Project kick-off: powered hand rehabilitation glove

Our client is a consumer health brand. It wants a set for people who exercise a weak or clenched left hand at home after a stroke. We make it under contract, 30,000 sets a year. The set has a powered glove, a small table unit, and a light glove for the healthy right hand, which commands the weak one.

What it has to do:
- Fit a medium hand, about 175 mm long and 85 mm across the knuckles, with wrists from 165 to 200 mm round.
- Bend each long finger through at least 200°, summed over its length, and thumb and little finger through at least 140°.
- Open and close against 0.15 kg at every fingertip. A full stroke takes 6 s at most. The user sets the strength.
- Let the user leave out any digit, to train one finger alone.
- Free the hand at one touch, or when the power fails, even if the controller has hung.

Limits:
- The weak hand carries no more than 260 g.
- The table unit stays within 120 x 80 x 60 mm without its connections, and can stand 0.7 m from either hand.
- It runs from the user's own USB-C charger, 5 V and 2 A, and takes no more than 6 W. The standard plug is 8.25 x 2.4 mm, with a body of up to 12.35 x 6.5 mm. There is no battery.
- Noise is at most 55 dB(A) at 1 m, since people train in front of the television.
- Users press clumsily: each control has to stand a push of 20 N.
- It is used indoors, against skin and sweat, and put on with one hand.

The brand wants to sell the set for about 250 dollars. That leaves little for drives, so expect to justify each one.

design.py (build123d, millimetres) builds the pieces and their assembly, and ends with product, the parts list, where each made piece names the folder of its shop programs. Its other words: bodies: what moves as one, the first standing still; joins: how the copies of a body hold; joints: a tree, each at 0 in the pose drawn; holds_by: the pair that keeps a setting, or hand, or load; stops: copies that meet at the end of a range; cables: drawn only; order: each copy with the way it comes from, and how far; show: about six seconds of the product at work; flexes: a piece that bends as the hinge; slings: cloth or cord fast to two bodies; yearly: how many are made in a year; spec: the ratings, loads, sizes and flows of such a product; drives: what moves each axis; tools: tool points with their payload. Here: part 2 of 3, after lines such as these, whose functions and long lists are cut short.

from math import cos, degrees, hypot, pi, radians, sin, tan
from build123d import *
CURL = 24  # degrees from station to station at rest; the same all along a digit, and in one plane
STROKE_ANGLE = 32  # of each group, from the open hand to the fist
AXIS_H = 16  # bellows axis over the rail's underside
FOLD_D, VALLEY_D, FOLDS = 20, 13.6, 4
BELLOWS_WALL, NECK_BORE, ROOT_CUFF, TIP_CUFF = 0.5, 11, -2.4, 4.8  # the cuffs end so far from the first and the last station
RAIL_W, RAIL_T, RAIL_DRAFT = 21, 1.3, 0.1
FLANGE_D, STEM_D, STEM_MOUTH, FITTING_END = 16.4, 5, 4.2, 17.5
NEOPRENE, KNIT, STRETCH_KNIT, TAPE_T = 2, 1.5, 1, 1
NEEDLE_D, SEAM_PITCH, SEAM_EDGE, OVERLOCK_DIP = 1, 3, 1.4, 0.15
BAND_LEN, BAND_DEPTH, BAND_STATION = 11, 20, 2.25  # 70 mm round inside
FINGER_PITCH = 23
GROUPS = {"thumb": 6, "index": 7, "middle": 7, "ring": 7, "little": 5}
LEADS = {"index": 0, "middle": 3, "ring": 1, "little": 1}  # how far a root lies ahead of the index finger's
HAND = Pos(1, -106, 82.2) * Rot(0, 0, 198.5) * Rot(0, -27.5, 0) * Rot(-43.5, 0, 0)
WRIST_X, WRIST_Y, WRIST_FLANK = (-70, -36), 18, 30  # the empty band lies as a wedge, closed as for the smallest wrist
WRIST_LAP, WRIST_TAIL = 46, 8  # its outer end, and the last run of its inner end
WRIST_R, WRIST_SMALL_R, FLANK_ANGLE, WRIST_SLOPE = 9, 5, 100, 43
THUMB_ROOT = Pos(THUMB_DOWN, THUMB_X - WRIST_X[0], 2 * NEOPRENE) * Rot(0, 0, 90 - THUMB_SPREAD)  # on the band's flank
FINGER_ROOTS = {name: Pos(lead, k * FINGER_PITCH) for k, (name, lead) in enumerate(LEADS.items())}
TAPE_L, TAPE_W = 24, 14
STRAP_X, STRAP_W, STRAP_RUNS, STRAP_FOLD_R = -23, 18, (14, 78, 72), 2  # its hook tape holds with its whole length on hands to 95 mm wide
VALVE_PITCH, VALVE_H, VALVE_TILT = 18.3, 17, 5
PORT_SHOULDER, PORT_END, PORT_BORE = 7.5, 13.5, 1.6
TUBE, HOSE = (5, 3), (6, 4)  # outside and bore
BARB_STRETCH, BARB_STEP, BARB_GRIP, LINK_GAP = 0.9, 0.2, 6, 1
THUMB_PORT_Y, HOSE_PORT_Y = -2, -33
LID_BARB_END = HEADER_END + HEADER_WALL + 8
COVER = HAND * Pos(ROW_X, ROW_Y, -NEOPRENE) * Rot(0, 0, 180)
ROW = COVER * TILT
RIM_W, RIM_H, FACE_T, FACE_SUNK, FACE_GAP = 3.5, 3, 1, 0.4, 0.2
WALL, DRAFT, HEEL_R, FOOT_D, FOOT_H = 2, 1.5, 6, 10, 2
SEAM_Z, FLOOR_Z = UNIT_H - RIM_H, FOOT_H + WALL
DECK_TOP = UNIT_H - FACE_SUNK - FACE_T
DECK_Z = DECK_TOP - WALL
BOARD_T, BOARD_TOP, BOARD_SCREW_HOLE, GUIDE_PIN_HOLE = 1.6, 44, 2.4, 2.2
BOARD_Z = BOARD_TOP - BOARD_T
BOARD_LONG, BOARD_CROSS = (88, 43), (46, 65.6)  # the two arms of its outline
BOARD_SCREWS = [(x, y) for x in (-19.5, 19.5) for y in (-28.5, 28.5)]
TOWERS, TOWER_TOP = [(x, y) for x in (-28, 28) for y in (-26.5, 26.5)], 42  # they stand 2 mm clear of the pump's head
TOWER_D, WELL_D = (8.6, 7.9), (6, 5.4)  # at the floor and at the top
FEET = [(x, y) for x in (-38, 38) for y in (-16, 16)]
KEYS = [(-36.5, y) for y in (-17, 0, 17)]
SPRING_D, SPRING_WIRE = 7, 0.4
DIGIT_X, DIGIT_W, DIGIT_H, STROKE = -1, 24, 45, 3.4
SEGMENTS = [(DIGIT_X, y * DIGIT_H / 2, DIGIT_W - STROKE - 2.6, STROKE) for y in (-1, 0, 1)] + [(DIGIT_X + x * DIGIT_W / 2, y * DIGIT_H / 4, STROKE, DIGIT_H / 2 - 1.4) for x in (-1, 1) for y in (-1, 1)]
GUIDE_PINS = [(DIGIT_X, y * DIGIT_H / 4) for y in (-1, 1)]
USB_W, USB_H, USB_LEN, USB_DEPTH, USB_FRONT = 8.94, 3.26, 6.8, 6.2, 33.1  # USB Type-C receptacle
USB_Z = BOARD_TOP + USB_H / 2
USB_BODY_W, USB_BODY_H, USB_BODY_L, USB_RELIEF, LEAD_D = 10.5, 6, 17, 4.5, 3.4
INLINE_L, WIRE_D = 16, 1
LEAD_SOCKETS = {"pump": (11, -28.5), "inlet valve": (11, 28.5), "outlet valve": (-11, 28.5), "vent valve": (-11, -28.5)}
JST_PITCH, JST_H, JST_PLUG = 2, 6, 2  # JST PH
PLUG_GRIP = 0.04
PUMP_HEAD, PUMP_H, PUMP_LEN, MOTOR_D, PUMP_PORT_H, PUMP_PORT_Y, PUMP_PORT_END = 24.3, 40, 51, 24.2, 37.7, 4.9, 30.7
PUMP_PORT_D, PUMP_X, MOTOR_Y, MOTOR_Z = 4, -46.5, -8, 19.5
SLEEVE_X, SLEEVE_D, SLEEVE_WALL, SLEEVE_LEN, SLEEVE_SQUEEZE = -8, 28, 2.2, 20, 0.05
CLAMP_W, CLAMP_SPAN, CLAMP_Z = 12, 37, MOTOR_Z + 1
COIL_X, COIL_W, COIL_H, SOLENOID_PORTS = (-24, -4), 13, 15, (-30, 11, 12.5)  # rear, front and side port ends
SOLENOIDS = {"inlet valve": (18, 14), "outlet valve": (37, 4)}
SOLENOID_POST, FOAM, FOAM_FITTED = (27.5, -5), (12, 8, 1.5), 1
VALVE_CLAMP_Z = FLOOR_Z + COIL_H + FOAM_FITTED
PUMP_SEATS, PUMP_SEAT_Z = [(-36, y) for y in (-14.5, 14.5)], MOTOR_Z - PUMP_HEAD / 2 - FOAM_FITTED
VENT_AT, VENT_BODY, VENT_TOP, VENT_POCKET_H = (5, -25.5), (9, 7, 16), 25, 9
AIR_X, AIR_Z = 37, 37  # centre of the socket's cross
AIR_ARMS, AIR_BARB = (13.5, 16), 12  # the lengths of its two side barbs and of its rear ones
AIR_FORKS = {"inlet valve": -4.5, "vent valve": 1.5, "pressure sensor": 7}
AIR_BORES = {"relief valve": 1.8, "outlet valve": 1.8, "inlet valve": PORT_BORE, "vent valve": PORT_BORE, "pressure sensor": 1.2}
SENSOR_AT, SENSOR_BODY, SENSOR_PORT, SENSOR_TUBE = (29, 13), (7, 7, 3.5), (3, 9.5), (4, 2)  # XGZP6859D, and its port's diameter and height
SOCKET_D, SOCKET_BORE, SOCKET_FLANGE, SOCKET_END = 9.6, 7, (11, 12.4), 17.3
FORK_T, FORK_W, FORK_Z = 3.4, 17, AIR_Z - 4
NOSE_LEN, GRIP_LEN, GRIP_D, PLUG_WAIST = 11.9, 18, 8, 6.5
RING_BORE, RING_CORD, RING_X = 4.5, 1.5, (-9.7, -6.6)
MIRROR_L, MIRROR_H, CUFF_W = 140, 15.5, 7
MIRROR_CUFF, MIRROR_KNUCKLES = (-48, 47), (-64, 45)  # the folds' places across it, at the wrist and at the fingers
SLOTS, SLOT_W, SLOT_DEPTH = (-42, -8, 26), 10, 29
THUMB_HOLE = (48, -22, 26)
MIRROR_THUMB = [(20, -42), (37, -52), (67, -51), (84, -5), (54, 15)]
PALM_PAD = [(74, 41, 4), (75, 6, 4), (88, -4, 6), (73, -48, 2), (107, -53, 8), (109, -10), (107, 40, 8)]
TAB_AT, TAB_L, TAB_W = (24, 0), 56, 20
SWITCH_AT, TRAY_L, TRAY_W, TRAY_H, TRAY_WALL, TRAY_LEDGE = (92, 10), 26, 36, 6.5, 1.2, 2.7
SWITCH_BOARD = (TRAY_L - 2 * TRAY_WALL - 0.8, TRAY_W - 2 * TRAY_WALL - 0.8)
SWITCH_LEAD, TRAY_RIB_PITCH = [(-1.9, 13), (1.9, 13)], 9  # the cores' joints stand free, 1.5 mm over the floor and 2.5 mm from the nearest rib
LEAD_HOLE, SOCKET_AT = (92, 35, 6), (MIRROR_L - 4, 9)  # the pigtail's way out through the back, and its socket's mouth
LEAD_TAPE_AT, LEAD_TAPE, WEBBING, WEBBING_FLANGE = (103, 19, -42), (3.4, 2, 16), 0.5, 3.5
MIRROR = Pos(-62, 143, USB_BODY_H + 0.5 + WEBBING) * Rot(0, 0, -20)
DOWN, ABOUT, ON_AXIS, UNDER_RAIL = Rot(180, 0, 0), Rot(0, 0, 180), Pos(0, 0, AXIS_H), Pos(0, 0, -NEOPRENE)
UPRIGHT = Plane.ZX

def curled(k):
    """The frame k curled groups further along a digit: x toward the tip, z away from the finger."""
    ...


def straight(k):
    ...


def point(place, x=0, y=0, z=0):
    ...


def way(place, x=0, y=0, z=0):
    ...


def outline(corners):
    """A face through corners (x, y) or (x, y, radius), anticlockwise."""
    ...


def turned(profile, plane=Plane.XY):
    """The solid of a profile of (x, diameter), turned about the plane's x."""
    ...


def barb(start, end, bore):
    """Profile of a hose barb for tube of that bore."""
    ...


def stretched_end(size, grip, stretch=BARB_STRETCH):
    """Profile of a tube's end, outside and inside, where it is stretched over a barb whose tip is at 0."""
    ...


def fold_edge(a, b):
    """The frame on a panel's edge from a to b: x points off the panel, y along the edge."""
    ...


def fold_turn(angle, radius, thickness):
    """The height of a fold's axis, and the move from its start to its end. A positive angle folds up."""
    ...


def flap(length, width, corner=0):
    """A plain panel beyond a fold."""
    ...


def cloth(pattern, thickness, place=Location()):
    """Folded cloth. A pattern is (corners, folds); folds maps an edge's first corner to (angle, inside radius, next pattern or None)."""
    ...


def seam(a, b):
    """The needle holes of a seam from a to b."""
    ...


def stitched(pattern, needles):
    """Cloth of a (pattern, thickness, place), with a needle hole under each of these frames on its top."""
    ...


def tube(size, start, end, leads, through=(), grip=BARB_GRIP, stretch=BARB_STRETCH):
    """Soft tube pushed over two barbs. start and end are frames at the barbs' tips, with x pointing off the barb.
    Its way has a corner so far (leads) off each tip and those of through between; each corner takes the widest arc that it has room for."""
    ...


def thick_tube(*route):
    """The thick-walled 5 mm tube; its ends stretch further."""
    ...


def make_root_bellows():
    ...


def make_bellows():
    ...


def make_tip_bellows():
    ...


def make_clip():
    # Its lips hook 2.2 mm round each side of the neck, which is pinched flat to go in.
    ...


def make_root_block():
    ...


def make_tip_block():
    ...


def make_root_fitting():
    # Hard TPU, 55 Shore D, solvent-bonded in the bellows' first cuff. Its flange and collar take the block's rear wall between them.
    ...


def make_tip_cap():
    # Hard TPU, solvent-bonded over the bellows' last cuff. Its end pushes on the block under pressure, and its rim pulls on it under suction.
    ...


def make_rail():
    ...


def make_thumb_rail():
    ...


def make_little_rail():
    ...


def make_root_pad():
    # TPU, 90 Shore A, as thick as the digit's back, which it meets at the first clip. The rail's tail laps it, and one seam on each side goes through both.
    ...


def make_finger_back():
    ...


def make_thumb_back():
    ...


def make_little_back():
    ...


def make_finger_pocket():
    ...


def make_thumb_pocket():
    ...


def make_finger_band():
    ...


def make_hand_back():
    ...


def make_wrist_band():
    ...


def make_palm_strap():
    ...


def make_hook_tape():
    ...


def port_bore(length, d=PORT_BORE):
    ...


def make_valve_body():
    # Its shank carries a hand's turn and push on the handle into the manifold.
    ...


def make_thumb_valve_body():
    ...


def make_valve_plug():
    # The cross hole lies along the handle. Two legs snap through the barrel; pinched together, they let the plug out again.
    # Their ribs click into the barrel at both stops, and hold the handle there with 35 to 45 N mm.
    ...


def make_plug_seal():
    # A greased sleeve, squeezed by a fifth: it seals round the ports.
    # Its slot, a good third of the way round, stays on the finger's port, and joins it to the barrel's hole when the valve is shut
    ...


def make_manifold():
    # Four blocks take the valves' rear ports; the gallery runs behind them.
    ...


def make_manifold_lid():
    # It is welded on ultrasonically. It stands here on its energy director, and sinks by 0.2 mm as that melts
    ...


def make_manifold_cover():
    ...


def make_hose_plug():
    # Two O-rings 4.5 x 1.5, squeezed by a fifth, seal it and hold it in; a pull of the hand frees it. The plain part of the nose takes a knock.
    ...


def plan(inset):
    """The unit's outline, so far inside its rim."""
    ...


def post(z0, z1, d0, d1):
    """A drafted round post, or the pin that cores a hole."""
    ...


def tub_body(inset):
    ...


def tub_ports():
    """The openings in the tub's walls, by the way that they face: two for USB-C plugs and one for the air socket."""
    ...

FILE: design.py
def make_tub():
    with BuildPart() as part:
        add(tub_body(0))
        add(tub_body(WALL), mode=Mode.SUBTRACT)
        with Locations(*TOWERS):  # screw wells, with a seat for the frame's boss
            add(post(FLOOR_Z, TOWER_TOP, *TOWER_D))
            add(post(FOOT_H, TOWER_TOP - 2.6, *WELL_D), mode=Mode.SUBTRACT)
            add(post(TOWER_TOP - 3, TOWER_TOP, 2.9, 3), mode=Mode.SUBTRACT)
            add(post(TOWER_TOP - 0.8, TOWER_TOP, 5.8, 6.2), mode=Mode.SUBTRACT)
        for dx in (-5, 5):  # the pump's cradle
            with BuildSketch(Plane.XY.offset(FLOOR_Z)):
                with Locations((SLEEVE_X + dx, MOTOR_Y)):
                    Rectangle(1.6, SLEEVE_D)
            extrude(amount=10, taper=0.6)
        with Locations((SLEEVE_X, MOTOR_Y, MOTOR_Z)):
            Cylinder(SLEEVE_D / 2 - SLEEVE_SQUEEZE, SLEEVE_LEN, rotation=(0, 90, 0), mode=Mode.SUBTRACT)
        with BuildSketch(Plane.XY.offset(FLOOR_Z)), Locations(*PUMP_SEATS), GridLocations(0, 3.2, 1, 3):  # the pump's head lies on these ribs with two foam pads, which keep it from sagging and yawing
            Rectangle(FOAM[0], 1.4)
        extrude(amount=PUMP_SEAT_Z - FLOOR_Z, taper=1)
        for x, y in SOLENOIDS.values():  # fences round the valves' coils
            with BuildSketch(Plane.XY.offset(FLOOR_Z)):
                with Locations((x, y + sum(COIL_X) / 2)):
                    RectangleRounded(COIL_W + 3.4, COIL_X[1] - COIL_X[0] + 3.4, 1.6)
                    Rectangle(COIL_W + 0.2, COIL_X[1] - COIL_X[0] + 0.2, mode=Mode.SUBTRACT)
            extrude(amount=1.8, taper=1)
        with BuildSketch(Plane.XY.offset(FLOOR_Z)), Locations(VENT_AT):  # the vent valve's pocket
            RectangleRounded(VENT_BODY[0] + 2.8, VENT_BODY[1] + 2.8, 1.2)
            Rectangle(VENT_BODY[0] + 0.1, VENT_BODY[1] + 0.1, mode=Mode.SUBTRACT)
        extrude(amount=VENT_POCKET_H, taper=0.6)
        for x, y, top in [(SLEEVE_X, MOTOR_Y + side * CLAMP_SPAN / 2, CLAMP_Z) for side in (-1, 1)] + [(*SOLENOID_POST, VALVE_CLAMP_Z)]:
            with Locations((x, y)):
                add(post(FLOOR_Z, top, 5.7, 5.3))
                add(post(FLOOR_Z, top, 1.9, 2.1), mode=Mode.SUBTRACT)
        with BuildSketch(Plane.XY.offset(FOOT_H)):  # vents for the pump's air
            with Locations((-34, 0)), GridLocations(0, 5, 1, 4):
                SlotOverall(14, 2)
        extrude(amount=WALL, taper=2, mode=Mode.SUBTRACT)
        add(list(tub_ports().values()), mode=Mode.SUBTRACT)
    return part.part


def make_top_frame():
    with BuildPart() as part:
        extrude(Plane.XY.offset(SEAM_Z) * plan(0), RIM_H, taper=2)
        chamfer(part.edges().group_by(Axis.Z)[-1], 0.8)
        extrude(Plane.XY.offset(DECK_TOP) * plan(RIM_W), RIM_H, mode=Mode.SUBTRACT)
        chamfer(part.faces().sort_by(Axis.Z)[-1].inner_wires()[0].edges(), 0.6)
        extrude(Plane(Pos(0, 0, SEAM_Z) * DOWN) * plan(WALL + 0.55), 2, taper=4)  # the lip that centres it in the tub
        extrude(Plane(Pos(0, 0, DECK_Z) * DOWN) * plan(WALL + 1.9), 2, mode=Mode.SUBTRACT)
        with Locations(*TOWERS):
            add(post(TOWER_TOP - 0.8, DECK_Z, 5.6, 5.8))
            add(post(TOWER_TOP - 0.8, DECK_Z, 2.2, 2), mode=Mode.SUBTRACT)
        with Locations(*BOARD_SCREWS):
            add(post(BOARD_TOP, DECK_Z, 4.7, 4.9))
            add(post(BOARD_TOP, DECK_Z, 1.85, 1.7), mode=Mode.SUBTRACT)
        with BuildSketch(Plane(Pos(0, 0, DECK_Z) * DOWN)):  # the fork that backs the air socket's flange
            with Locations((AIR_X + SOCKET_FLANGE[0] - FORK_T / 2, 0)):
                Rectangle(FORK_T, FORK_W)
        extrude(amount=DECK_Z - FORK_Z, taper=0.6)
        with BuildSketch(Plane.YZ.offset(AIR_X + SOCKET_FLANGE[0])):
            with Locations((0, AIR_Z + SOCKET_D / 2 + 0.3)):
                Trapezoid(SOCKET_D + 0.8, SOCKET_D, 89, align=(Align.CENTER, Align.MAX))
            fillet(vertices().group_by(Axis.Y)[-1], SOCKET_D / 2 - 0.2)
        extrude(amount=-FORK_T, mode=Mode.SUBTRACT)
        with BuildSketch(Plane.XY.offset(DECK_Z)):
            with Locations(*KEYS):
                Circle(SPRING_D / 2 + 0.5)
            for x, y, width, height in SEGMENTS:
                with Locations((x, y)):
                    RectangleRounded(width, height, 0.8)
        extrude(amount=WALL, mode=Mode.SUBTRACT)
    return part.part


def make_face():
    with BuildPart() as part:
        extrude(plan(RIM_W + FACE_GAP), FACE_T)
    return part.part


def make_light_guide():
    # Seven white cells, one over each LED
    height, wall = DECK_Z - BOARD_TOP, 1.3
    top = Plane(Pos(0, 0, height) * DOWN)
    with BuildPart() as part:
        with BuildSketch(top):
            with Locations((DIGIT_X, 0)):
                RectangleRounded(DIGIT_W + STROKE + 2 * wall, DIGIT_H + STROKE + 2 * wall, 1.5)
        extrude(amount=height, taper=0.6)
        with BuildSketch(top):
            for x, y, width, length in SEGMENTS:
                with Locations((x, y)):
                    RectangleRounded(width, length, 0.8)
        extrude(amount=height, taper=1, mode=Mode.SUBTRACT)
        with BuildSketch(top):
            with Locations(*GUIDE_PINS):
                RectangleRounded(DIGIT_W - STROKE - 2 * wall, DIGIT_H / 2 - STROKE - 2 * wall, 0.8)
        extrude(amount=height - wall, taper=1, mode=Mode.SUBTRACT)
        with Locations(*GUIDE_PINS):
            add(post(-BOARD_T, 0, 1.7, 2))
    return part.part


def main_board_corners():
    (x1, y0), (x0, y1) = [(a / 2, b / 2) for a, b in (BOARD_LONG, BOARD_CROSS)]
    quarter = [(x1, y0, 3), (x0, y0, 1), (x0, y1, 1)]
    half = quarter + [(-x, y, r) for x, y, r in quarter[::-1]]
    return half + [(-x, -y, r) for x, y, r in half]


def make_main_board():
    with BuildPart() as part:
        with BuildSketch():
            add(outline(main_board_corners()))
            with Locations(*BOARD_SCREWS):
                Circle(BOARD_SCREW_HOLE / 2, mode=Mode.SUBTRACT)
            with Locations(*GUIDE_PINS):
                Circle(GUIDE_PIN_HOLE / 2, mode=Mode.SUBTRACT)
        extrude(amount=BOARD_T)
    return part.part


def make_touch_spring():
    with BuildPart() as part:
        with BuildSketch():
            Circle(SPRING_D / 2)
            Circle(SPRING_D / 2 - SPRING_WIRE, mode=Mode.SUBTRACT)
        extrude(amount=DECK_TOP - BOARD_TOP)
    return part.part


def make_pump_sleeve():
    # Soft damping rubber, 30 Shore A, drawn free. Stretched over the motor it grows outside, which gives most of its squeeze in cradle and clamp.
    return turned([(-SLEEVE_LEN / 2, SLEEVE_D - 2 * SLEEVE_WALL), (-SLEEVE_LEN / 2, SLEEVE_D), (SLEEVE_LEN / 2, SLEEVE_D), (SLEEVE_LEN / 2, SLEEVE_D - 2 * SLEEVE_WALL)])


def make_pump_clamp():
    # About the motor's axis.
    seat, ears = SLEEVE_D / 2 - SLEEVE_SQUEEZE, CLAMP_Z - MOTOR_Z
    with BuildPart() as part:
        with BuildSketch(Plane.XY.offset(ears)):
            RectangleRounded(CLAMP_W, CLAMP_SPAN + 7.4, 3)
        extrude(amount=seat + WALL, taper=0.6)
        with BuildSketch(Plane.YZ):
            Circle(seat + WALL)
            Rectangle(2 * CLAMP_SPAN, 2 * (ears + WALL))
            Circle(seat, mode=Mode.SUBTRACT)
        extrude(amount=CLAMP_W, both=True, mode=Mode.INTERSECT)
        with GridLocations(0, CLAMP_SPAN, 1, 2):
            Cylinder(1.45, 2 * (ears + WALL), mode=Mode.SUBTRACT)
    return part.part


def make_valve_clamp():
    # One screw seats it on its post, and it presses each coil down through a foam pad; its lips keep it square.
    span, lip = SOLENOIDS["outlet valve"][0] - SOLENOIDS["inlet valve"][0] + COIL_W + 0.4, FOAM_FITTED + 2
    with BuildPart() as part:
        with BuildSketch(Plane.XY.offset(-lip)):
            RectangleRounded(span + 3, FOAM[1] + 1, 1)
        extrude(amount=lip + WALL, taper=1)
        with BuildSketch(Plane.XY.offset(-lip)):
            Rectangle(span, 2 * FOAM[1])
        extrude(amount=lip, taper=1, mode=Mode.SUBTRACT)
        Cylinder(1.45, 2 * WALL, mode=Mode.SUBTRACT)
    return part.part


def valve_pad_pattern():
    # Self-adhesive foam, squeezed by a third
    length, width, thickness = FOAM
    return ([(x * length / 2, y * width / 2, 1) for x, y in ((-1, -1), (1, -1), (1, 1), (-1, 1))], {}), thickness, Location()


def make_valve_pad():
    return cloth(*valve_pad_pattern())


def make_pump_pad():
    return make_valve_pad()


def air_barbs():
    """The socket's barbs, by what they lead to: the way that each faces, its frame, its length and its tube's bore."""
    sides = {"relief valve": ("-Y", Rot(0, 0, -90), AIR_ARMS[0], TUBE[1]), "outlet valve": ("+Y", Rot(0, 0, 90), AIR_ARMS[1], TUBE[1])}
    return sides | {name: ("-X", Pos(0, y) * ABOUT, AIR_BARB, (SENSOR_TUBE if name == "pressure sensor" else TUBE)[1]) for name, y in AIR_FORKS.items()}


def air_socket_bores():
    """The socket's passages, each with the way that it opens."""
    floor = SOCKET_END - NOSE_LEN - 0.5
    cup = turned([(0, 0), (0, 2.4), (floor - 1, 2.6), (floor, SOCKET_BORE - 0.1), (SOCKET_END - 0.6, SOCKET_BORE + 0.1), (SOCKET_END, SOCKET_BORE + 0.7), (SOCKET_END, 0)])
    return [("+X", cup)] + [(side, place * port_bore(length, AIR_BORES[name])) for name, (side, place, length, _) in air_barbs().items()]


def make_air_socket():
    # The hose plug's cup, with five barbs behind it
    flange, wall = SOCKET_FLANGE
    with BuildPart() as part:
        add(turned([(-2.6, 0), (-2.6, STEM_D + 0.6), (2.8, STEM_D + 0.6), (4.6, SOCKET_D), (flange, SOCKET_D), (flange, SOCKET_D + 4), (wall, SOCKET_D + 4), (wall, SOCKET_D), (SOCKET_END - 0.1, SOCKET_D), (SOCKET_END, SOCKET_D - 0.2), (SOCKET_END, 0)]))
        for side, place, length, bore in air_barbs().values():
            shoulder, stem = length - BARB_GRIP - 0.5, bore + 1.6 if side == "-X" else STEM_D
            with Locations(place):
                add(turned([(0, 0), (0, stem), (shoulder, stem), *barb(shoulder, length, bore), (length, 0)]))
        for _, passage in air_socket_bores():
            add(passage, mode=Mode.SUBTRACT)
    return part.part


# ================================================================ Mirror glove
def mirror_corners(start):
    """Palm or back from so far behind the wrist edge, with a slot between each two fingers."""
    side = lambda k: MIRROR_CUFF[k] + (MIRROR_KNUCKLES[k] - MIRROR_CUFF[k]) * start / MIRROR_L
    crotch, half = MIRROR_L - SLOT_DEPTH, SLOT_W / 2
    slots = [c for y in SLOTS for c in ((MIRROR_L, y - half), (crotch, y - half, half - 0.1), (crotch, y + half, half - 0.1), (MIRROR_L, y + half))]
    return [(start, side(0)), (MIRROR_L, MIRROR_KNUCKLES[0]), *slots, (MIRROR_L, MIRROR_KNUCKLES[1]), (start, side(1))]


def hemmed(corners, edges, radius, allowance):
    """A panel whose edges are rolled right under, each with a seam allowance that is mitred at both ends."""
    folds = {}
    for k in edges:
        a, b = corners[k], corners[(k + 1) % len(corners)]
        length = hypot(b[0] - a[0], b[1] - a[1])
        folds[k] = (-180, radius, ([(0, 0), (allowance, allowance * 1.2), (allowance, length - allowance * 1.2), (0, length)], {}))
    return corners, folds


def mirror_palm_pattern():
    corners = mirror_corners(0)
    return hemmed(corners, (0, len(corners) - 2), (MIRROR_H - 3 * KNIT) / 2, 6), KNIT, Pos(0, 0, MIRROR_H - KNIT)


def make_mirror_palm():
    with BuildPart() as part:
        add(cloth(*mirror_palm_pattern()))
        with Locations((*THUMB_HOLE[:2], MIRROR_H)):
            Cylinder(THUMB_HOLE[2] / 2, 3 * KNIT, mode=Mode.SUBTRACT)
    return part.part


def mirror_back_pattern():
    return (mirror_corners(CUFF_W), {}), KNIT, Location()


def make_mirror_back():
    with BuildPart() as part:
        add(cloth(*mirror_back_pattern()))
        with Locations(LEAD_HOLE[:2]):
            Cylinder(LEAD_HOLE[2] / 2, 3 * KNIT, mode=Mode.SUBTRACT)
    return part.part


def thumb_gusset_pattern():
    return ([(x, y, 1) for x, y in MIRROR_THUMB], {}), TAPE_T, Location()


def make_thumb_gusset():
    # The thumb's second wall. It is sewn to the palm only round the hole, so that the tube stands up when the glove is worn
    with BuildPart() as part:
        add(cloth(*thumb_gusset_pattern()))
        with Locations(THUMB_HOLE[:2]):
            Cylinder(THUMB_HOLE[2] / 2, 3 * TAPE_T, mode=Mode.SUBTRACT)
    return part.part


def mirror_thumb_pattern():
    # Its hems are sewn to the gusset: the two make a tube that is open at its end, and lies folded over on the palm.
    sides = [(Vector(a), Vector(b)) for a, b in zip(MIRROR_THUMB, MIRROR_THUMB[1:] + MIRROR_THUMB[:1])]
    clipped = [tuple(corner)[:2] for a, b in sides for corner in (a + (b - a).normalized() / 2, b - (b - a).normalized() / 2)]
    return hemmed(clipped, (0, 2, 4, 8), TAPE_T, 4), TAPE_T, Pos(0, 0, 3 * TAPE_T)


def make_mirror_thumb():
    return cloth(*mirror_thumb_pattern())


def palm_pad_pattern():
    return (PALM_PAD, {}), TAPE_T, Location()


def palm_pad_seams():
    """Along its edges, and clear of its corners."""
    sides = [(Vector(a[:2]), Vector(b[:2])) for a, b in zip(PALM_PAD, PALM_PAD[1:] + PALM_PAD[:1])]
    ends = [[tuple(end + (b - a).normalized().rotate(Axis.Z, turn) * 5)[:2] for end, turn in ((a, 20), (b, 160))] for a, b in sides]
    return [hole for a, b in ends for hole in seam(a, b)]


def make_palm_pad():
    return stitched(palm_pad_pattern(), [Pos(x, y, TAPE_T) for x, y in palm_pad_seams()])


def wrist_tab_pattern():
    return ([(x * TAB_W / 2, y * TAB_L / 2, 8 if y > 0 else 1) for x, y in ((-1, -1), (1, -1), (1, 1), (-1, 1))], {}), TAPE_T, Location()


def make_wrist_tab():
    return cloth(*wrist_tab_pattern())


def cuff_pattern():
    (low, high), radius = MIRROR_CUFF, (MIRROR_H - KNIT) / 2
    under = flap((high - low) / 2 - 0.2, CUFF_W + 1)
    return ([(-1, low), (CUFF_W, low), (CUFF_W, high), (-1, high)], {0: (-180, radius, under), 2: (-180, radius, under)}), KNIT, Pos(0, 0, MIRROR_H)


def cuff_seam():
    return seam(*[(CUFF_W - SEAM_EDGE, y) for y in MIRROR_CUFF])


def make_cuff_binding():
    return stitched(cuff_pattern(), [Pos(x, y, MIRROR_H + KNIT) for x, y in cuff_seam()])


def tunnel_pattern(width, height, length, radius):
    """Webbing that is sewn down along x on both sides of what it covers, on a face at z = 0."""
    flange = flap(WEBBING_FLANGE, length)
    wall = (flap(height - radius - 2 * WEBBING, length)[0], {1: (90, WEBBING, flange)})
    top = [(x * length / 2, y * (width / 2 - radius)) for x, y in ((-1, -1), (1, -1), (1, 1), (-1, 1))]
    return (top, {k: (-90, radius, wall) for k in (0, 2)}), WEBBING, Pos(0, 0, height)


def socket_sleeve_pattern():
    # It holds the socket on the outside of the glove's back, and keeps a pull on the lead off the cores
    return tunnel_pattern(USB_BODY_W + 1, USB_BODY_H + 0.5, INLINE_L, (USB_BODY_H + 0.5) / 2)


def make_socket_sleeve():
    return cloth(*socket_sleeve_pattern())


def lead_tape_pattern():
    # It covers the cores on their way over the glove's back
    return tunnel_pattern(*LEAD_TAPE, WEBBING)


def make_lead_tape():
    return cloth(*lead_tape_pattern())


def fourchette_pattern():
    # The strip that walls the slot between two fingers.
    leg = flap(SLOT_DEPTH - SLOT_W / 2, MIRROR_H)
    return (leg[0], {3: (180, SLOT_W / 2 - NEOPRENE, leg)}), NEOPRENE, Pos(0, SLOT_W / 2, 0) * Rot(90, 0, 0)


def make_fourchette():
    return cloth(*fourchette_pattern())


def make_switch_tray():
    with BuildPart() as part:
        top = Plane(Pos(0, 0, TRAY_H) * DOWN)
        with BuildSketch(top):
            RectangleRounded(TRAY_L, TRAY_W, 4)
        extrude(amount=TRAY_H, taper=1)
        with BuildSketch(top):
            RectangleRounded(TRAY_L - 2 * TRAY_WALL, TRAY_W - 2 * TRAY_WALL, 4 - TRAY_WALL)
        extrude(amount=TRAY_H - TRAY_WALL, taper=1, mode=Mode.SUBTRACT)
        with BuildSketch(Plane.XY.offset(TRAY_WALL)):  # ribs under the board
            with GridLocations(0, TRAY_RIB_PITCH, 1, 3):
                Rectangle(10, 1.2)
        extrude(amount=TRAY_LEDGE - TRAY_WALL, taper=1)
        with Locations((0, TRAY_W / 2, TRAY_H)):  # the lead's notch, toward the little finger's side
            Box(6, 4 * TRAY_WALL, 2 * (TRAY_H - TRAY_LEDGE - BOARD_T), mode=Mode.SUBTRACT)
    return part.part


def make_switch_pad():
    # A soft lid: its skirt holds the board down, and a clenched fist presses its pip on the button.
    skirt = TRAY_H - TRAY_LEDGE - BOARD_T
    with BuildPart() as part:
        with BuildSketch():
            RectangleRounded(TRAY_L + 6, TRAY_W + 6, 7)
        extrude(amount=TRAY_WALL)
        with BuildSketch(Plane(DOWN)):
            RectangleRounded(TRAY_L - 2 * TRAY_WALL - 0.2, TRAY_W - 2 * TRAY_WALL - 0.2, 2.8)
            RectangleRounded(TRAY_L - 4 * TRAY_WALL, TRAY_W - 4 * TRAY_WALL, 1.7, mode=Mode.SUBTRACT)
        extrude(amount=skirt, taper=1)
        with Locations((0, TRAY_W / 2, -skirt)):  # the lead's notch
            Box(6, 8, 2 * skirt, mode=Mode.SUBTRACT)
        add(post(-0.5, 0, 2.4, 3))
    return part.part


def switch_board_corners():
    return [(x * SWITCH_BOARD[0] / 2, y * SWITCH_BOARD[1] / 2, 3) for x, y in ((-1, -1), (1, -1), (1, 1), (-1, 1))]


def make_switch_board():
    with BuildPart() as part:
        extrude(outline(switch_board_corners()), BOARD_T)
    return part.part


# ================================================================ Bought parts
def make_tapping_screw(d, length):
    head, height = 1.9 * d, 0.83 * d
    return turned([(-length, 0), (-length, 0.2 * d), (-length + 0.8 * d, d), (0, d), (0, head), (0.48 * d, head), (height, 1.27 * d), (height, 0)], UPRIGHT)


def make_foot():
    return post(-FOOT_H, 0, FOOT_D - 1.6, FOOT_D)


def make_o_ring():
    with BuildPart() as part:
        Torus((RING_BORE + RING_CORD) / 2, RING_CORD / 2)
    return part.part


def make_pump():
    # Its motor's axis is X, and the head stands toward Z.
    base = -PUMP_HEAD / 2
    with BuildPart() as part:
        add(turned([(10, 0), (10, MOTOR_D), (PUMP_LEN - 0.6, MOTOR_D), (PUMP_LEN, MOTOR_D - 1.2), (PUMP_LEN, 6.4), (PUMP_LEN + 2, 6.4), (PUMP_LEN + 2, 0)]))
        for z0, z1, length in ((0, PUMP_HEAD, 20), (PUMP_HEAD, 29.8, PUMP_HEAD), (30, 34.8, PUMP_HEAD), (35, PUMP_H, PUMP_HEAD)):
            with BuildSketch(Plane.XY.offset(base + z0)):
                RectangleRounded(length, PUMP_HEAD, 1, align=(Align.MIN, Align.CENTER))
            extrude(amount=z1 - z0)
        with Locations((PUMP_HEAD / 2, 0, base + 32)):
            Box(PUMP_HEAD - 1, PUMP_HEAD - 1, 10)
        with Locations((PUMP_HEAD / 2, 0, base + PUMP_H)), GridLocations(19, 19, 2, 2):
            Box(5.4, 5.4, 3.2, mode=Mode.SUBTRACT)
            add(post(-1.6, -0.2, 4, 3.2))
        with Locations(*[(0, side * PUMP_PORT_Y, base + PUMP_PORT_H) for side in (-1, 1)]):
            add(turned([(PUMP_HEAD - 1, 0), (PUMP_HEAD - 1, PUMP_PORT_D), (PUMP_PORT_END - 1.5, PUMP_PORT_D), (PUMP_PORT_END, PUMP_PORT_D - 0.6), (PUMP_PORT_END, 0)]))
            add(turned([(PUMP_HEAD - 6, 0), (PUMP_HEAD - 6, 2.2), (PUMP_PORT_END, 2.2), (PUMP_PORT_END, 0)]), mode=Mode.SUBTRACT)
        with Locations((PUMP_LEN + 2, 0, -9), (PUMP_LEN + 2, 0, 9)):
            Box(4, 0.5, 2.6)
    return part.part


def make_solenoid_valve():
    # The side port is the common one; the front port opens when the coil is on, the rear port when it is off.
    rear, front, side = SOLENOID_PORTS
    with BuildPart() as part:
        with Locations((sum(COIL_X) / 2, 0, 0)):
            Box(COIL_X[1] - COIL_X[0], COIL_W, COIL_H)
        add(turned([(rear, 0), *barb(COIL_X[0], rear, TUBE[1])[::-1], (COIL_X[1], TUBE[1]), (COIL_X[1], 11), (4, 11), *barb(4, front, TUBE[1]), (front, 0)]))
        add(turned([(0, 0), *barb(0, side, TUBE[1]), (side, 0)], UPRIGHT))
        add(turned([(rear, 0), (rear, PORT_BORE), (-1, PORT_BORE), (-1, 4), (1.5, 4), (1.5, 0)]), mode=Mode.SUBTRACT)
        add(turned([(2.5, 0), (2.5, PORT_BORE), (front, PORT_BORE), (front, 0)]), mode=Mode.SUBTRACT)
        add(post(0, side, PORT_BORE, PORT_BORE), mode=Mode.SUBTRACT)
    return part.part


def make_vent_valve():
    # It is open, through the gap round its plunger, until its coil is on.
    nose = VENT_TOP - BARB_GRIP - 0.5
    with BuildPart() as part:
        Box(*VENT_BODY, align=(Align.CENTER, Align.CENTER, Align.MIN))
        add(turned([(VENT_BODY[2], 0), (VENT_BODY[2], 5.6), (nose, 5.6), *barb(nose, VENT_TOP, TUBE[1]), (VENT_TOP, 0)], UPRIGHT))
        add(post(VENT_BODY[2], VENT_TOP, PORT_BORE, PORT_BORE), mode=Mode.SUBTRACT)
    return part.part


def make_relief_valve():
    return turned([(0, PORT_BORE), *barb(5, 0, TUBE[1])[::-1], (5, 7), (11, 7), (12, 5), (12, 0), (8, 0), (8, PORT_BORE)])


def make_pressure_sensor():
    d, height = SENSOR_PORT
    with BuildPart() as part:
        Box(*SENSOR_BODY, align=(Align.CENTER, Align.CENTER, Align.MIN))
        add(turned([(SENSOR_BODY[2], 0), (SENSOR_BODY[2], d), (height - 1.5, d), (height, d - 0.5), (height, 0)], UPRIGHT))
        add(post(SENSOR_BODY[2], height, 1, 1), mode=Mode.SUBTRACT)
    return part.part


def usb_mouth(shell):
    """A socket's shell or body with the USB Type-C mouth, 8.34 x 2.56, and its tongue; it opens toward +X at x = 0."""
    with BuildPart() as part:
        with BuildSketch(Plane.YZ):
            SlotOverall(*shell[:2])
        extrude(amount=-shell[2])
        with BuildSketch(Plane.YZ):
            SlotOverall(8.34, 2.56)
            Rectangle(6.69, 0.7, mode=Mode.SUBTRACT)
        extrude(amount=-USB_DEPTH, mode=Mode.SUBTRACT)
    return part.part


def make_usb_socket():
    return usb_mouth((USB_W, USB_H, USB_LEN))


def make_inline_socket():
    return usb_mouth((USB_BODY_W + 1, USB_BODY_H + 0.5, INLINE_L))

def make_usb_plug():
    # USB Type-C plug, 8.25 x 2.4, drawn fully home in a mouth at x = 0.
    with BuildPart() as part:
        with BuildSketch(Plane.YZ.offset(0.45)):
            SlotOverall(USB_BODY_W, USB_BODY_H)
        extrude(amount=USB_BODY_L)
        chamfer(part.edges().group_by(Axis.X)[-1], 0.5)
        add(turned([(USB_BODY_L, 0), (USB_BODY_L, 5.4), (USB_BODY_L + USB_RELIEF, 5), (USB_BODY_L + USB_RELIEF, 0)]))
        with BuildSketch(Plane.YZ.offset(0.45)):
            SlotOverall(8.25, 2.4)
            Rectangle(6.69 - PLUG_GRIP, 0.7 - PLUG_GRIP, mode=Mode.SUBTRACT)
        extrude(amount=-USB_DEPTH - 0.45)
    return part.part


def jst_key(play):
    """The section of a two-way JST PH plug, with its key."""
    with BuildSketch(mode=Mode.PRIVATE) as sketch:
        Rectangle(4.9 + play, 3.2 + play)
        with Locations((0, 1.8)):
            Rectangle(1 + play, 1)
    return sketch.sketch


def make_lead_socket():
    with BuildPart() as part:
        Box(5.9, 4.5, JST_H, align=(Align.CENTER, Align.CENTER, Align.MIN))
        extrude(Plane.XY.offset(1.6) * jst_key(0), JST_H, mode=Mode.SUBTRACT)
    return part.part


def make_lead_plug():
    with BuildPart() as part:
        extrude(Plane.XY.offset(1.6) * jst_key(PLUG_GRIP), JST_H - 1.6)
        with Locations((0, 0, JST_H)):
            Box(5.8, 4.4, JST_PLUG, align=(Align.CENTER, Align.CENTER, Align.MIN))
    return part.part


# ================================================================ Places
WRIST_WIDTH = WRIST_X[1] - WRIST_X[0]
FLANK = HAND * Pos(0, 0, -3 * NEOPRENE) * fold_edge(*[(x, WRIST_Y) for x in WRIST_X]) * fold_turn(-FLANK_ANGLE, WRIST_R - NEOPRENE, NEOPRENE)[1]
WRIST_END = FLANK * Pos(WRIST_FLANK, 0) * fold_turn(FLANK_ANGLE - WRIST_SLOPE - 180, WRIST_R - NEOPRENE, NEOPRENE)[1]
ROOTS = {"thumb": FLANK * THUMB_ROOT} | {name: HAND * root for name, root in FINGER_ROOTS.items()}
DIGITS = list(GROUPS)
ALL_GROUPS = [(d, k) for d in DIGITS for k in range(GROUPS[d])]  # each by its digit and its first station
CLIPS = [(d, k) for d, k in ALL_GROUPS if k]
MID_GROUPS = [(d, k) for d, k in CLIPS if k < GROUPS[d] - 1]
LONG = [d for d in LEADS if GROUPS[d] == GROUPS["index"]]


def at(digit, k):
    return ROOTS[digit] * straight(min(k, 1)) * curled(max(k - 1, 0))


def tip(digit):
    return at(digit, GROUPS[digit])


VALVES = {"thumb": ROOTS["thumb"] * ON_AXIS * Pos(-FITTING_END - LINK_GAP - PORT_END, 0, 0) * ABOUT}
VALVES |= {name: ROW * Pos(0, -k * VALVE_PITCH, 0) for k, name in enumerate(LEADS)}
STRAP = HAND * Pos(STRAP_X + STRAP_W, 3 * FINGER_PITCH - STRAP_RUNS[0] / 2, -2 * NEOPRENE - KNIT) * Rot(0, 0, 90)
TAPES = [WRIST_END * Pos(WRIST_LAP - TAPE_L / 2 - 4, k * WRIST_WIDTH / 4, -TAPE_T) for k in (1, 3)]
TAPES += [STRAP * Pos(STRAP_RUNS[0] - STRAP_RUNS[1] + STRAP_RUNS[2] - TAPE_L / 2 - 4, STRAP_W / 2, -4 * STRAP_FOLD_R - 2 * KNIT - TAPE_T)]
PUMP = Pos(PUMP_X, MOTOR_Y, MOTOR_Z) * Rot(-90, 0, 0)
MOTOR = Pos(SLEEVE_X, MOTOR_Y, MOTOR_Z)
SOLENOID = {name: Pos(x, y, FLOOR_Z + COIL_H / 2) * Rot(0, 0, 90) for name, (x, y) in SOLENOIDS.items()}
AIR = Pos(AIR_X, 0, AIR_Z)
AIR_PORTS = {name: AIR * place * Pos(length, 0, 0) for name, (_, place, length, _) in air_barbs().items()}
VENT = Pos(*VENT_AT, FLOOR_Z)
SENSOR = Pos(*SENSOR_AT, BOARD_Z) * DOWN
HOSE_PLUG = AIR * Pos(SOCKET_END, 0, 0)
RELIEF = AIR_PORTS["relief valve"] * Pos(LINK_GAP, 0, 0)
USB = [Pos(0, side * USB_FRONT, USB_Z) * Rot(0, 0, side * 90) for side in (-1, 1)]  # mirror lead, and 5 V supply
JST = {name: Pos(x, y, BOARD_Z) * DOWN for name, (x, y) in LEAD_SOCKETS.items()}
TRAY = MIRROR * Pos(*SWITCH_AT, MIRROR_H - KNIT - TRAY_WALL - TRAY_H)
INLINE = MIRROR * Pos(*SOCKET_AT, -(USB_BODY_H + 0.5) / 2)
TAPE_WAY = MIRROR * Pos(*LEAD_TAPE_AT[:2]) * Rot(0, 0, LEAD_TAPE_AT[2]) * DOWN
CORE_WAY = [(32, 11.8), (40, 12.6), (45.5, 12.4), (50, 8.5), (45.5, 3.8), (40.5, 3.8), (35.5, 0.6), (31, -1)]  # under the palm, round inside the side seam and out through the back
HOSE_WAY = [
    (103, 26, 32), (101, 47, 27), (79, 60, 26), (53, 64, 27), (31, 61, 27), (11, 64, 31.5), (2, 77, 33), (0, 108, 30.6), (-3, 142, 30.6), (-11, 166, 30), (-27, 178, 30),
    (-47, 177, 30), (-63, 168, 23), (-70, 152, 8), (-71, 128, 3.1), (-69, 96, 3.1), (-72, 61, 8), (-78, 33, 5), (-89, 2, 3.2), (-99, -27, 3.2), (-104, -57, 3.5), (-103, -88, 8),
    (-96, -121, 4), (-83, -146, 3.2), (-66, -152, 3.2), (-52, -132, 3.2), (-34, -108, 3.2), (-5, -87, 3.2), (29, -70, 3.2), (62, -66, 3.2), (78, -49, 3.2), (99, -37, 3.2),
    (115, -47, 5), (113, -76, 12), (104, -111, 22)]
LEAD_WAY = [
    (5, -68, 38), (7, -75, 21), (5, -85, 12), (6, -107, 8), (4, -141, 3), (11, -185, 2), (19, -211, 2), (-3, -233, 2), (-35, -237, 2), (-72, -225, 2), (-99, -198, 2), (-113, -168, 2), (-115, -139, 2),
    (-109, -105, 2), (-96, -75, 2), (-97, -26, 9), (-89, 9, 8), (-86, 38, 4), (-72, 57, 2), (-59, 70, 13), (-45, 75, 27), (-19, 77, 30), (2, 74, 26.6), (33, 66, 31), (54, 60, 34), (76, 71, 31), (92, 77, 25), (101, 83, 16), (100, 92, 6.5)]
WIRE_WAYS = {  # each lead lies in a loop, so that it can be plugged in with the top lifted
    "pump": (
        [(13, -15, 22), (10, -9, 30), (1, -7, 35), (-8, -6, 38), (-15, -8, 38), (-15, -14, 38), (-7, -16, 37), (4, -17, 32), (11, -20, 28), (10, -26, 28)],
        [(14, 0, 24), (7, -3, 32), (0, -3, 35), (-10, -2, 38), (-20, -6, 39), (-20, -15, 39), (-8, -19, 38), (4, -19, 31), (10, -22, 24), (13, -27, 26)]),
    "inlet valve": (
        [(13, 14, 17), (10, 20, 14), (3, 24, 9), (-13, 22, 6), (-22, 24, 14), (-17, 30, 21), (5, 30, 13), (11, 28, 16), (13, 27, 21)],
        [(23, 21, 16), (19, 29, 20), (10, 27, 14), (2, 27, 10), (-15, 25, 6), (-20, 26, 11), (-17, 29, 19), (5, 29, 21), (11, 29, 26)]),
    "outlet valve": (
        [(26, 12, 26), (25, 21, 31), (17, 28, 23), (8, 31, 12), (-3, 30, 6), (-11, 28, 8), (-15, 27, 14), (-15, 27, 21)],
        [(40, 7, 19), (34, 14, 22), (23, 22, 25), (10, 30, 20), (1, 28, 12), (-4, 26, 9), (-12, 23, 7), (-17, 22, 10), (-19, 22, 16)]),
    "vent valve": (
        [(0, -23, 26), (-6, -23, 30), (-18, -24, 31), (-22, -24, 25), (-19, -27, 21), (-14, -30, 23)],
        [(0, -28, 25), (-6, -30, 28), (-11, -31, 24), (-15, -30, 15), (-18, -26, 14), (-19, -23, 20), (-11, -27, 28)])}


def root_barb(digit):
    return ROOTS[digit] * ON_AXIS * ABOUT * Pos(FITTING_END, 0, 0)


def branch_tube(digit):
    return tube(TUBE, root_barb(digit), VALVES[digit] * ABOUT * Pos(PORT_END, 0, 0), (4, 4))


def make_index_tube():
    return branch_tube("index")


def make_middle_tube():
    return branch_tube("middle")


def make_ring_tube():
    return branch_tube("ring")


def make_little_tube():
    return branch_tube("little")


def make_thumb_loop():
    return thick_tube(ROW * Pos(LID_BARB_END, THUMB_PORT_Y, 0), VALVES["thumb"] * Pos(PORT_END, 0, 0), (12, 12))


def make_hose():
    return tube(HOSE, HOSE_PLUG * Pos(GRIP_LEN + BARB_GRIP + 0.5, 0, 0), ROW * Pos(LID_BARB_END, HOSE_PORT_Y, 0), (11, 20), HOSE_WAY)


def pump_ports(valve, side):
    """The tips of a pump's port and of its valve's common port."""
    port = PUMP * Pos(PUMP_PORT_END, side * PUMP_PORT_Y, PUMP_PORT_H - PUMP_HEAD / 2)
    return port, SOLENOID[valve] * Rot(0, -90, 0) * Pos(SOLENOID_PORTS[2], 0, 0)


def make_outlet_tube():
    return tube(TUBE, *pump_ports("outlet valve", -1), (11, 7.5), [(12, 5, 30.5)])


def make_inlet_tube():
    return thick_tube(*pump_ports("inlet valve", 1), (10, 8), [(3, 25, 19), (7, 24, 32)])


def make_pressure_tube():
    return tube(TUBE, SOLENOID["outlet valve"] * Pos(SOLENOID_PORTS[1], 0, 0), AIR_PORTS["outlet valve"], (10, 11.5))


def make_suction_tube():
    return thick_tube(SOLENOID["inlet valve"] * Pos(SOLENOID_PORTS[0], 0, 0) * ABOUT, AIR_PORTS["inlet valve"], (9, 9), [(17, -25, 31)], 5.5)


def make_vent_tube():
    return tube(TUBE, VENT * Rot(0, -90, 0) * Pos(VENT_TOP, 0, 0), AIR_PORTS["vent valve"], (9, AIR_X - AIR_BARB - VENT_AT[0]))


def make_sensor_tube():
    # It lies in a loop, so that it can be pushed on with the top lifted.
    return tube(SENSOR_TUBE, AIR_PORTS["pressure sensor"], SENSOR * Rot(0, -90, 0) * Pos(SENSOR_PORT[1], 0, 0), (22, 9), [(-17, 18, 37), (24, 20, 17)], 5.5)


def make_link_tube():
    # A short length joins two barbs that face each other.
    half = [(x - LINK_GAP / 2, d) for x, d in stretched_end(TUBE, 4.5)]
    return turned(half + [(-x, d) for x, d in half[::-1]])


if __name__ == "__main__":
    root_folds, curled_folds, tip_folds, root_fitting, tip_cap = make_root_bellows(), make_bellows(), make_tip_bellows(), make_root_fitting(), make_tip_cap()
    root_pad, long_rail, root_block, clip, tip_block = make_root_pad(), make_rail(), make_root_block(), make_clip(), make_tip_block()
    finger_back, finger_pocket, finger_band = make_finger_back(), make_finger_pocket(), make_finger_band()
    row_valve, valve_plug, plug_seal, hook_tape, link_tube, fourchette = make_valve_body(), make_valve_plug(), make_plug_seal(), make_hook_tape(), make_link_tube(), make_fourchette()
    touch_spring, solenoid, usb_socket, usb_plug, lead_socket, lead_plug, foot = make_touch_spring(), make_solenoid_valve(), make_usb_socket(), make_usb_plug(), make_lead_socket(), make_lead_plug(), make_foot()
    case_screw, board_screw = make_tapping_screw(2.6, 8), make_tapping_screw(2.2, 6.5)
    assembly = Compound(children=[
        Location() * make_tub(),  # Tub-1
        Location() * make_top_frame(),  # Top frame-1
        Pos(0, 0, DECK_TOP) * make_face(),  # Face-1
        Pos(0, 0, BOARD_TOP) * make_light_guide(),  # Light guide-1
        Pos(0, 0, BOARD_Z) * make_main_board(),  # Main board-1
        *[Pos(x, y, BOARD_TOP) * touch_spring for x, y in KEYS],  # Touch spring
        *[place * usb_socket for place in USB],  # USB socket
        SENSOR * make_pressure_sensor(),  # Pressure sensor-1
        *[place * lead_socket for place in JST.values()],  # Lead socket
        *[place * lead_plug for place in JST.values()],  # Lead plug
        *[Pos(x, y, BOARD_Z) * DOWN * board_screw for x, y in BOARD_SCREWS],  # Board screw
        *[Pos(x, y, TOWER_TOP - 2.6) * DOWN * case_screw for x, y in TOWERS],  # Case screw
        *[Pos(x, y, FOOT_H) * foot for x, y in FEET],  # Foot
        PUMP * make_pump(),  # Pump-1
        *[Pos(x, y, PUMP_SEAT_Z) * make_pump_pad() for x, y in PUMP_SEATS],  # Pump pad
        MOTOR * make_pump_sleeve(),  # Pump sleeve-1
        MOTOR * make_pump_clamp(),  # Pump clamp-1
        *[place * solenoid for place in SOLENOID.values()],  # Solenoid valve
        Pos(*SOLENOID_POST, VALVE_CLAMP_Z) * make_valve_clamp(),  # Valve clamp-1
        *[Pos(x, SOLENOID_POST[1], FLOOR_Z + COIL_H) * make_valve_pad() for x, _ in SOLENOIDS.values()],  # Valve pad
        *[Pos(SLEEVE_X, MOTOR_Y + side * CLAMP_SPAN / 2, CLAMP_Z + WALL) * case_screw for side in (-1, 1)],  # Clamp screw
        Pos(*SOLENOID_POST, VALVE_CLAMP_Z + WALL) * case_screw,  # Clamp screw-3
        AIR * make_air_socket(),  # Air socket-1
        RELIEF * make_relief_valve(),  # Relief valve-1
        RELIEF * Pos(-LINK_GAP / 2, 0, 0) * link_tube,  # Link tube-1
        VENT * make_vent_valve(),  # Vent valve-1
        Location() * make_vent_tube(),  # Vent tube-1
        Location() * make_sensor_tube(),  # Sensor tube-1
        Location() * make_outlet_tube(),  # Outlet tube-1
        Location() * make_inlet_tube(),  # Inlet tube-1
        Location() * make_pressure_tube(),  # Pressure tube-1
        Location() * make_suction_tube(),  # Suction tube-1
        HOSE_PLUG * make_hose_plug(),  # Hose plug-1
        *[HOSE_PLUG * Pos(x, 0, 0) * Rot(0, 90, 0) * make_o_ring() for x in RING_X],  # O-ring
        Location() * make_hose(),  # Hose-1
        HAND * make_wrist_band(),  # Wrist band-1
        HAND * make_hand_back(),  # Hand back-1
        STRAP * make_palm_strap(),  # Palm strap-1
        *[place * hook_tape for place in TAPES],  # Hook tape
        ROW * make_manifold(),  # Manifold-1
        ROW * make_manifold_lid(),  # Manifold lid-1
        COVER * make_manifold_cover(),  # Manifold cover-1
        *[VALVES[d] * row_valve for d in LEADS],  # Valve body
        VALVES["thumb"] * make_thumb_valve_body(),  # Thumb valve body-1
        *[place * valve_plug for place in VALVES.values()],  # Valve plug
        *[place * plug_seal for place in VALVES.values()],  # Plug seal
        root_barb("thumb") * Pos(LINK_GAP / 2, 0, 0) * link_tube,  # Link tube-2
        Location() * make_thumb_loop(),  # Thumb loop-1
        Location() * make_index_tube(),  # Index tube-1
        Location() * make_middle_tube(),  # Middle tube-1
        Location() * make_ring_tube(),  # Ring tube-1
        Location() * make_little_tube(),  # Little tube-1
        tip("thumb") * make_thumb_back(),  # Thumb back-1
        *[tip(d) * finger_back for d in LONG],  # Finger back
        tip("little") * make_little_back(),  # Little back-1
        tip("thumb") * make_thumb_pocket(),  # Thumb pocket-1
        *[tip(d) * finger_pocket for d in LEADS],  # Finger pocket
        *[at(d, BAND_STATION) * finger_band for d in LONG],  # Finger band
        *[at(d, 0) * UNDER_RAIL * root_pad for d in DIGITS],  # Root pad
        at("thumb", 1) * make_thumb_rail(),  # Thumb rail-1
        *[at(d, 1) * long_rail for d in LONG],  # Rail
        at("little", 1) * make_little_rail(),  # Little rail-1
        *[at(d, 0) * root_block for d in DIGITS],  # Root block
        *[at(d, k) * clip for d, k in CLIPS],  # Clip
        *[tip(d) * tip_block for d in DIGITS],  # Tip block
        *[at(d, 0) * ON_AXIS * root_fitting for d in DIGITS],  # Root fitting
        *[at(d, 0) * root_folds for d in DIGITS],  # Root bellows
        *[at(d, k) * curled_folds for d, k in MID_GROUPS],  # Bellows
        *[at(d, GROUPS[d] - 1) * tip_folds for d in DIGITS],  # Tip bellows
        *[tip(d) * ON_AXIS * tip_cap for d in DIGITS],  # Tip cap
        MIRROR * make_mirror_back(),  # Mirror back-1
        MIRROR * make_mirror_palm(),  # Mirror palm-1
        MIRROR * Pos(0, 0, MIRROR_H) * make_thumb_gusset(),  # Thumb gusset-1
        MIRROR * Pos(0, 0, MIRROR_H + TAPE_T) * make_mirror_thumb(),  # Mirror thumb-1
        MIRROR * Pos(0, 0, MIRROR_H) * make_palm_pad(),  # Palm pad-1
        MIRROR * Pos(*TAB_AT, -TAPE_T) * make_wrist_tab(),  # Wrist tab-1
        MIRROR * make_cuff_binding(),  # Cuff binding-1
        *[MIRROR * Pos(MIRROR_L - SLOT_DEPTH + SLOT_W / 2, y, 0) * fourchette for y in SLOTS],  # Fourchette
        TRAY * make_switch_tray(),  # Switch tray-1
        TRAY * Pos(0, 0, TRAY_LEDGE) * make_switch_board(),  # Switch board-1
        TRAY * Pos(0, 0, TRAY_H) * make_switch_pad(),  # Switch pad-1
        INLINE * make_inline_socket(),  # Inline socket-1
        MIRROR * Pos(SOCKET_AT[0] - INLINE_L / 2, SOCKET_AT[1]) * DOWN * make_socket_sleeve(),  # Socket sleeve-1
        TAPE_WAY * make_lead_tape(),  # Lead tape-1
        *[place * usb_plug for place in (USB[0], INLINE)],  # USB plug
    ])


# ================================================================ Product
def xyz(vector):
    return [round(v, 3) for v in vector]


def copies(name, count):
    return [f"{name}-{n + 1}" for n in range(count)]


def of(name, digit):
    return f"{name}-{DIGITS.index(digit) + 1}"


def body(digit, k):
    return f"{digit} {k}" if k else "base"


def holder(digit, k):
    return of("Root block", digit) if k == 0 else of("Tip block", digit) if k == GROUPS[digit] else f"Clip-{CLIPS.index((digit, k)) + 1}"


def folds(digit, k):
    return of("Root bellows", digit) if k == 0 else of("Tip bellows", digit) if k == GROUPS[digit] - 1 else f"Bellows-{MID_GROUPS.index((digit, k)) + 1}"


def rail_of(digit):
    return f"Rail-{LONG.index(digit) + 1}" if digit in LONG else f"{digit.title()} rail-1"


def back_of(digit):
    return f"Finger back-{LONG.index(digit) + 1}" if digit in LONG else f"{digit.title()} back-1"


def pocket_of(digit):
    return "Thumb pocket-1" if digit == "thumb" else f"Finger pocket-{DIGITS.index(digit)}"


def band(digit):
    return f"Finger band-{LONG.index(digit) + 1}"


def barrel(digit):
    return "Thumb valve body-1" if digit == "thumb" else f"Valve body-{DIGITS.index(digit)}"


def branch(digit):
    return "Link tube-2" if digit == "thumb" else f"{digit.title()} tube-1"


def put(what, place, x=0, y=0, z=0, travel=60):
    return {"put": [what] if isinstance(what, str) else what, "from": xyz(way(place, x, y, z)), "travel": travel}


def routed(*tubes):
    # Soft tube is bent to its way by hand and pushed on its two barbs
    return [{"put": [name], "in_place": "threaded"} for name in tubes]


def digit_bodies(d):
    last = GROUPS[d]
    bodies = {body(d, k): [holder(d, k), folds(d, k - 1)] for k in range(1, last + 1)}
    bodies[body(d, 1)] += [rail_of(d), back_of(d)] + ([band(d)] if d in LONG else [])
    bodies[body(d, last - 1)] += [pocket_of(d)]
    bodies[body(d, last)] += [of("Tip cap", d)]
    return bodies | {f"{d} valve": [of("Valve plug", d), of("Plug seal", d)]}


def digit_joins(d):
    last, hand = GROUPS[d], "Wrist band-1" if d == "thumb" else "Hand back-1"
    return [
        [of("Root fitting", d), folds(d, 0), "glue"], [of("Tip cap", d), folds(d, last - 1), "glue"],
        *[[holder(d, k + end), folds(d, k), "snap"] for k in range(last) for end in (0, 1)],
        [holder(d, 0), of("Root fitting", d), "snap"], [holder(d, 0), of("Root pad", d), "snap"],
        *[[holder(d, k), rail_of(d), "snap"] for k in (1, 2, last - 1)],  # the other clips and the tip block are snapped in alike, each on a body of its own
        [of("Root pad", d), hand, "sew"], [back_of(d), hand, "sew"], [rail_of(d), of("Root pad", d), "sew"], [rail_of(d), back_of(d), "sew"],
        [pocket_of(d), back_of(d), "sew"], *[[band(d), back_of(d), "sew"] for _ in range(d in LONG)],
        [branch(d), of("Root fitting", d), "press"], [branch(d), barrel(d), "press"], [of("Plug seal", d), of("Valve plug", d), "press"], [of("Valve plug", d), barrel(d), "snap"]]


def digit_slings(d):
    far = body(d, GROUPS[d] - 1)
    return [[of("Root pad", d), "base", body(d, 1)], [rail_of(d), body(d, 2), far], [back_of(d), "base", far]]


def spine_steps(d):
    """The rail is sewn to the open cloth, then the pocket under it, and then the bare spine to the glove, over its root pad. Clips and blocks go on last."""
    last = GROUPS[d]
    spine = [{"put": [back_of(d)]}, put(rail_of(d), at(d, (last + 1) / 2), z=1), put(pocket_of(d), tip(d), y=1), *[put(band(d), tip(d), y=1) for _ in range(d in LONG)]]
    return [put(of("Root pad", d), ROOTS[d], z=1), {"group": f"{d} spine", "steps": spine}, put(f"@{d} spine", at(d, 3), z=1, travel=120),
            put(holder(d, 0), ROOTS[d], z=1), put([holder(d, k) for k in range(1, last + 1)], ROOTS[d], y=1, travel=100)]


def bellows_steps(d):
    """The bellows gets its fitting and its cap and is leak-tested; then it is laid beside its clips and pressed in sideways."""
    last = GROUPS[d]
    moulding = [{"put": [folds(d, 0)]}, *(put(folds(d, k), at(d, k), x=1, travel=5) for k in range(1, last))]  # it comes in one piece, and nothing is joined here
    string = [*moulding, put(of("Root fitting", d), ROOTS[d], x=-1, travel=12), put(of("Tip cap", d), tip(d), x=1, travel=12)]
    return [{"group": f"{d} bellows", "steps": string}, {"put": [f"@{d} bellows"], "path": [xyz(way(ROOTS[d], y=-FOLD_D)), xyz(way(at(d, (last + 1) / 2), z=100))]}]


def plug_steps(d):
    return [{"group": f"{d} plug", "steps": [{"put": [of("Valve plug", d)]}, put(of("Plug seal", d), VALVES[d], z=-1, travel=20)]}, put(f"@{d} plug", VALVES[d], z=1, travel=30)]


def cable(d, finish, start, through, end):
    """A cable on the base. start and end are frames at its terminals, with x pointing along the cable."""
    points = [start.position, *map(Vector, through), end.position]
    ways = [way(start, 1), *(((b - a).normalized() + (c - b).normalized()).normalized() for a, b, c in zip(points, points[1:], points[2:])), way(end, -1)]
    return {"d": d, "finish": finish, "through": [["base", xyz(p), xyz(w)] for p, w in zip(points, ways)]}


def leads(load, terminals):
    """The red and the black lead from a motor's or coil's terminals to its plug."""
    pins = [JST[load] * Pos(side * JST_PITCH / 2, 0, JST_H + JST_PLUG) * Rot(0, -90, 0) for side in (-1, 1)]
    return [cable(WIRE_D, f"{colour} plastic", *run) for colour, *run in zip(("red", "black"), terminals, WIRE_WAYS[load], pins)]


def core(side):
    """One core of the mirror switch's pigtail. Its bend lies in the side seam, where a hand doesn't stretch it."""
    x, y = SWITCH_LEAD[side > 0]
    inside = [point(MIRROR, LEAD_HOLE[0] + side * 0.7, *spot) for spot in CORE_WAY]
    outside = [point(TAPE_WAY, end * (LEAD_TAPE[2] / 2 + 1), -side * 0.7, LEAD_TAPE[1] / 2) for end in (-1, 1)]
    return cable(WIRE_D, f"{'red' if side > 0 else 'black'} plastic", TRAY * Pos(x, y, TRAY_LEDGE + BOARD_T + WIRE_D / 2) * Rot(0, 0, 90), inside + outside, INLINE * Pos(-INLINE_L, x, 0) * ABOUT)


def made(name, material, finish, **words):
    return {name: {"folder": name.lower().replace(" ", "_"), "material": material, "finish": finish, **words}}


def bought(name, sold_as, material, finish, grams=None, **words):
    return {name: {"bought": sold_as, "material": material, "finish": finish, **({"grams": grams} if grams else {}), **words}}


def group_range(k):
    """A group's range about its rest, from the open hand to the fist."""
    opened = -CURL if k else -STROKE_ANGLE / 2
    return [opened, opened + STROKE_ANGLE]


def curl(root, others, digits=DIGITS):
    return {f"{d} {k + 1}": others if k else root for d, k in ALL_GROUPS if d in digits}


def valves(angle, digits):
    return {f"{d} valve": angle for d in digits}


BLACK, BLUE, WHITE, MESH = "#17171a plastic", "#0f2fc4 fabric", "#f0f0ec plastic", "#333436 fabric"
BLACK_CLOTH, RAIL_BLUE = "#141415 fabric", "#1463c8 plastic"
HERE = Location()
PRESSURE, RELIEF_PRESSURE = 0.65, 0.7  # bar, either way: the most that the keys can set, and the relief valve's setting
FOLD_AREA = pi * ((FOLD_D + VALLEY_D) / 4 - BELLOWS_WALL / 2) ** 2
# N m a bar about the rail, both ways. Opening a long finger against its payload takes 0.19 N m at the second group, of which 0.06 straightens folds and rail.
FOLD_TORQUE = 0.1 * FOLD_AREA * (AXIS_H - RAIL_T / 2) / 1000
STROKE_TIME = 4  # seconds in which the five digits sweep their 59 mL at the rated torque; 2 without load
HINGE_H = 2.6
OPEN, THUMB_OPEN, SHUT = (-8, -16), (-8, -6), (8, 0)  # the first group, and the others
PLUG_TAIL = Pos(USB_BODY_L + USB_RELIEF, 0, 0)
OTHERS = [d for d in DIGITS if d != "index"]
OPEN_HAND = curl(*OPEN) | curl(*THUMB_OPEN, ["thumb"])

product = {
    "name": "Pneumatic hand rehabilitation glove with pump unit and mirror glove",
    "yearly": 30000,
    "pieces": {
        **made("Tub", "ABS", BLACK), **made("Top frame", "ABS", "#d4d2cc paint"), **made("Face", "acrylic", "#101013 plastic"),  # the face is smoked, and the digit shines through it
        **made("Light guide", "ABS", WHITE), **made("Main board", "FR4", "green plastic"), **made("Touch spring", "stainless steel 304", "nickel"),
        **made("Pump sleeve", "rubber", "black rubber"), **made("Pump clamp", "ABS", BLACK), **made("Valve clamp", "ABS", BLACK), **made("Valve pad", "foam", "black rubber"),
        **made("Pump pad", "foam", "black rubber", folder="valve_pad"), **made("Air socket", "ABS", BLACK), **made("Hose plug", "acetal (POM)", BLACK),
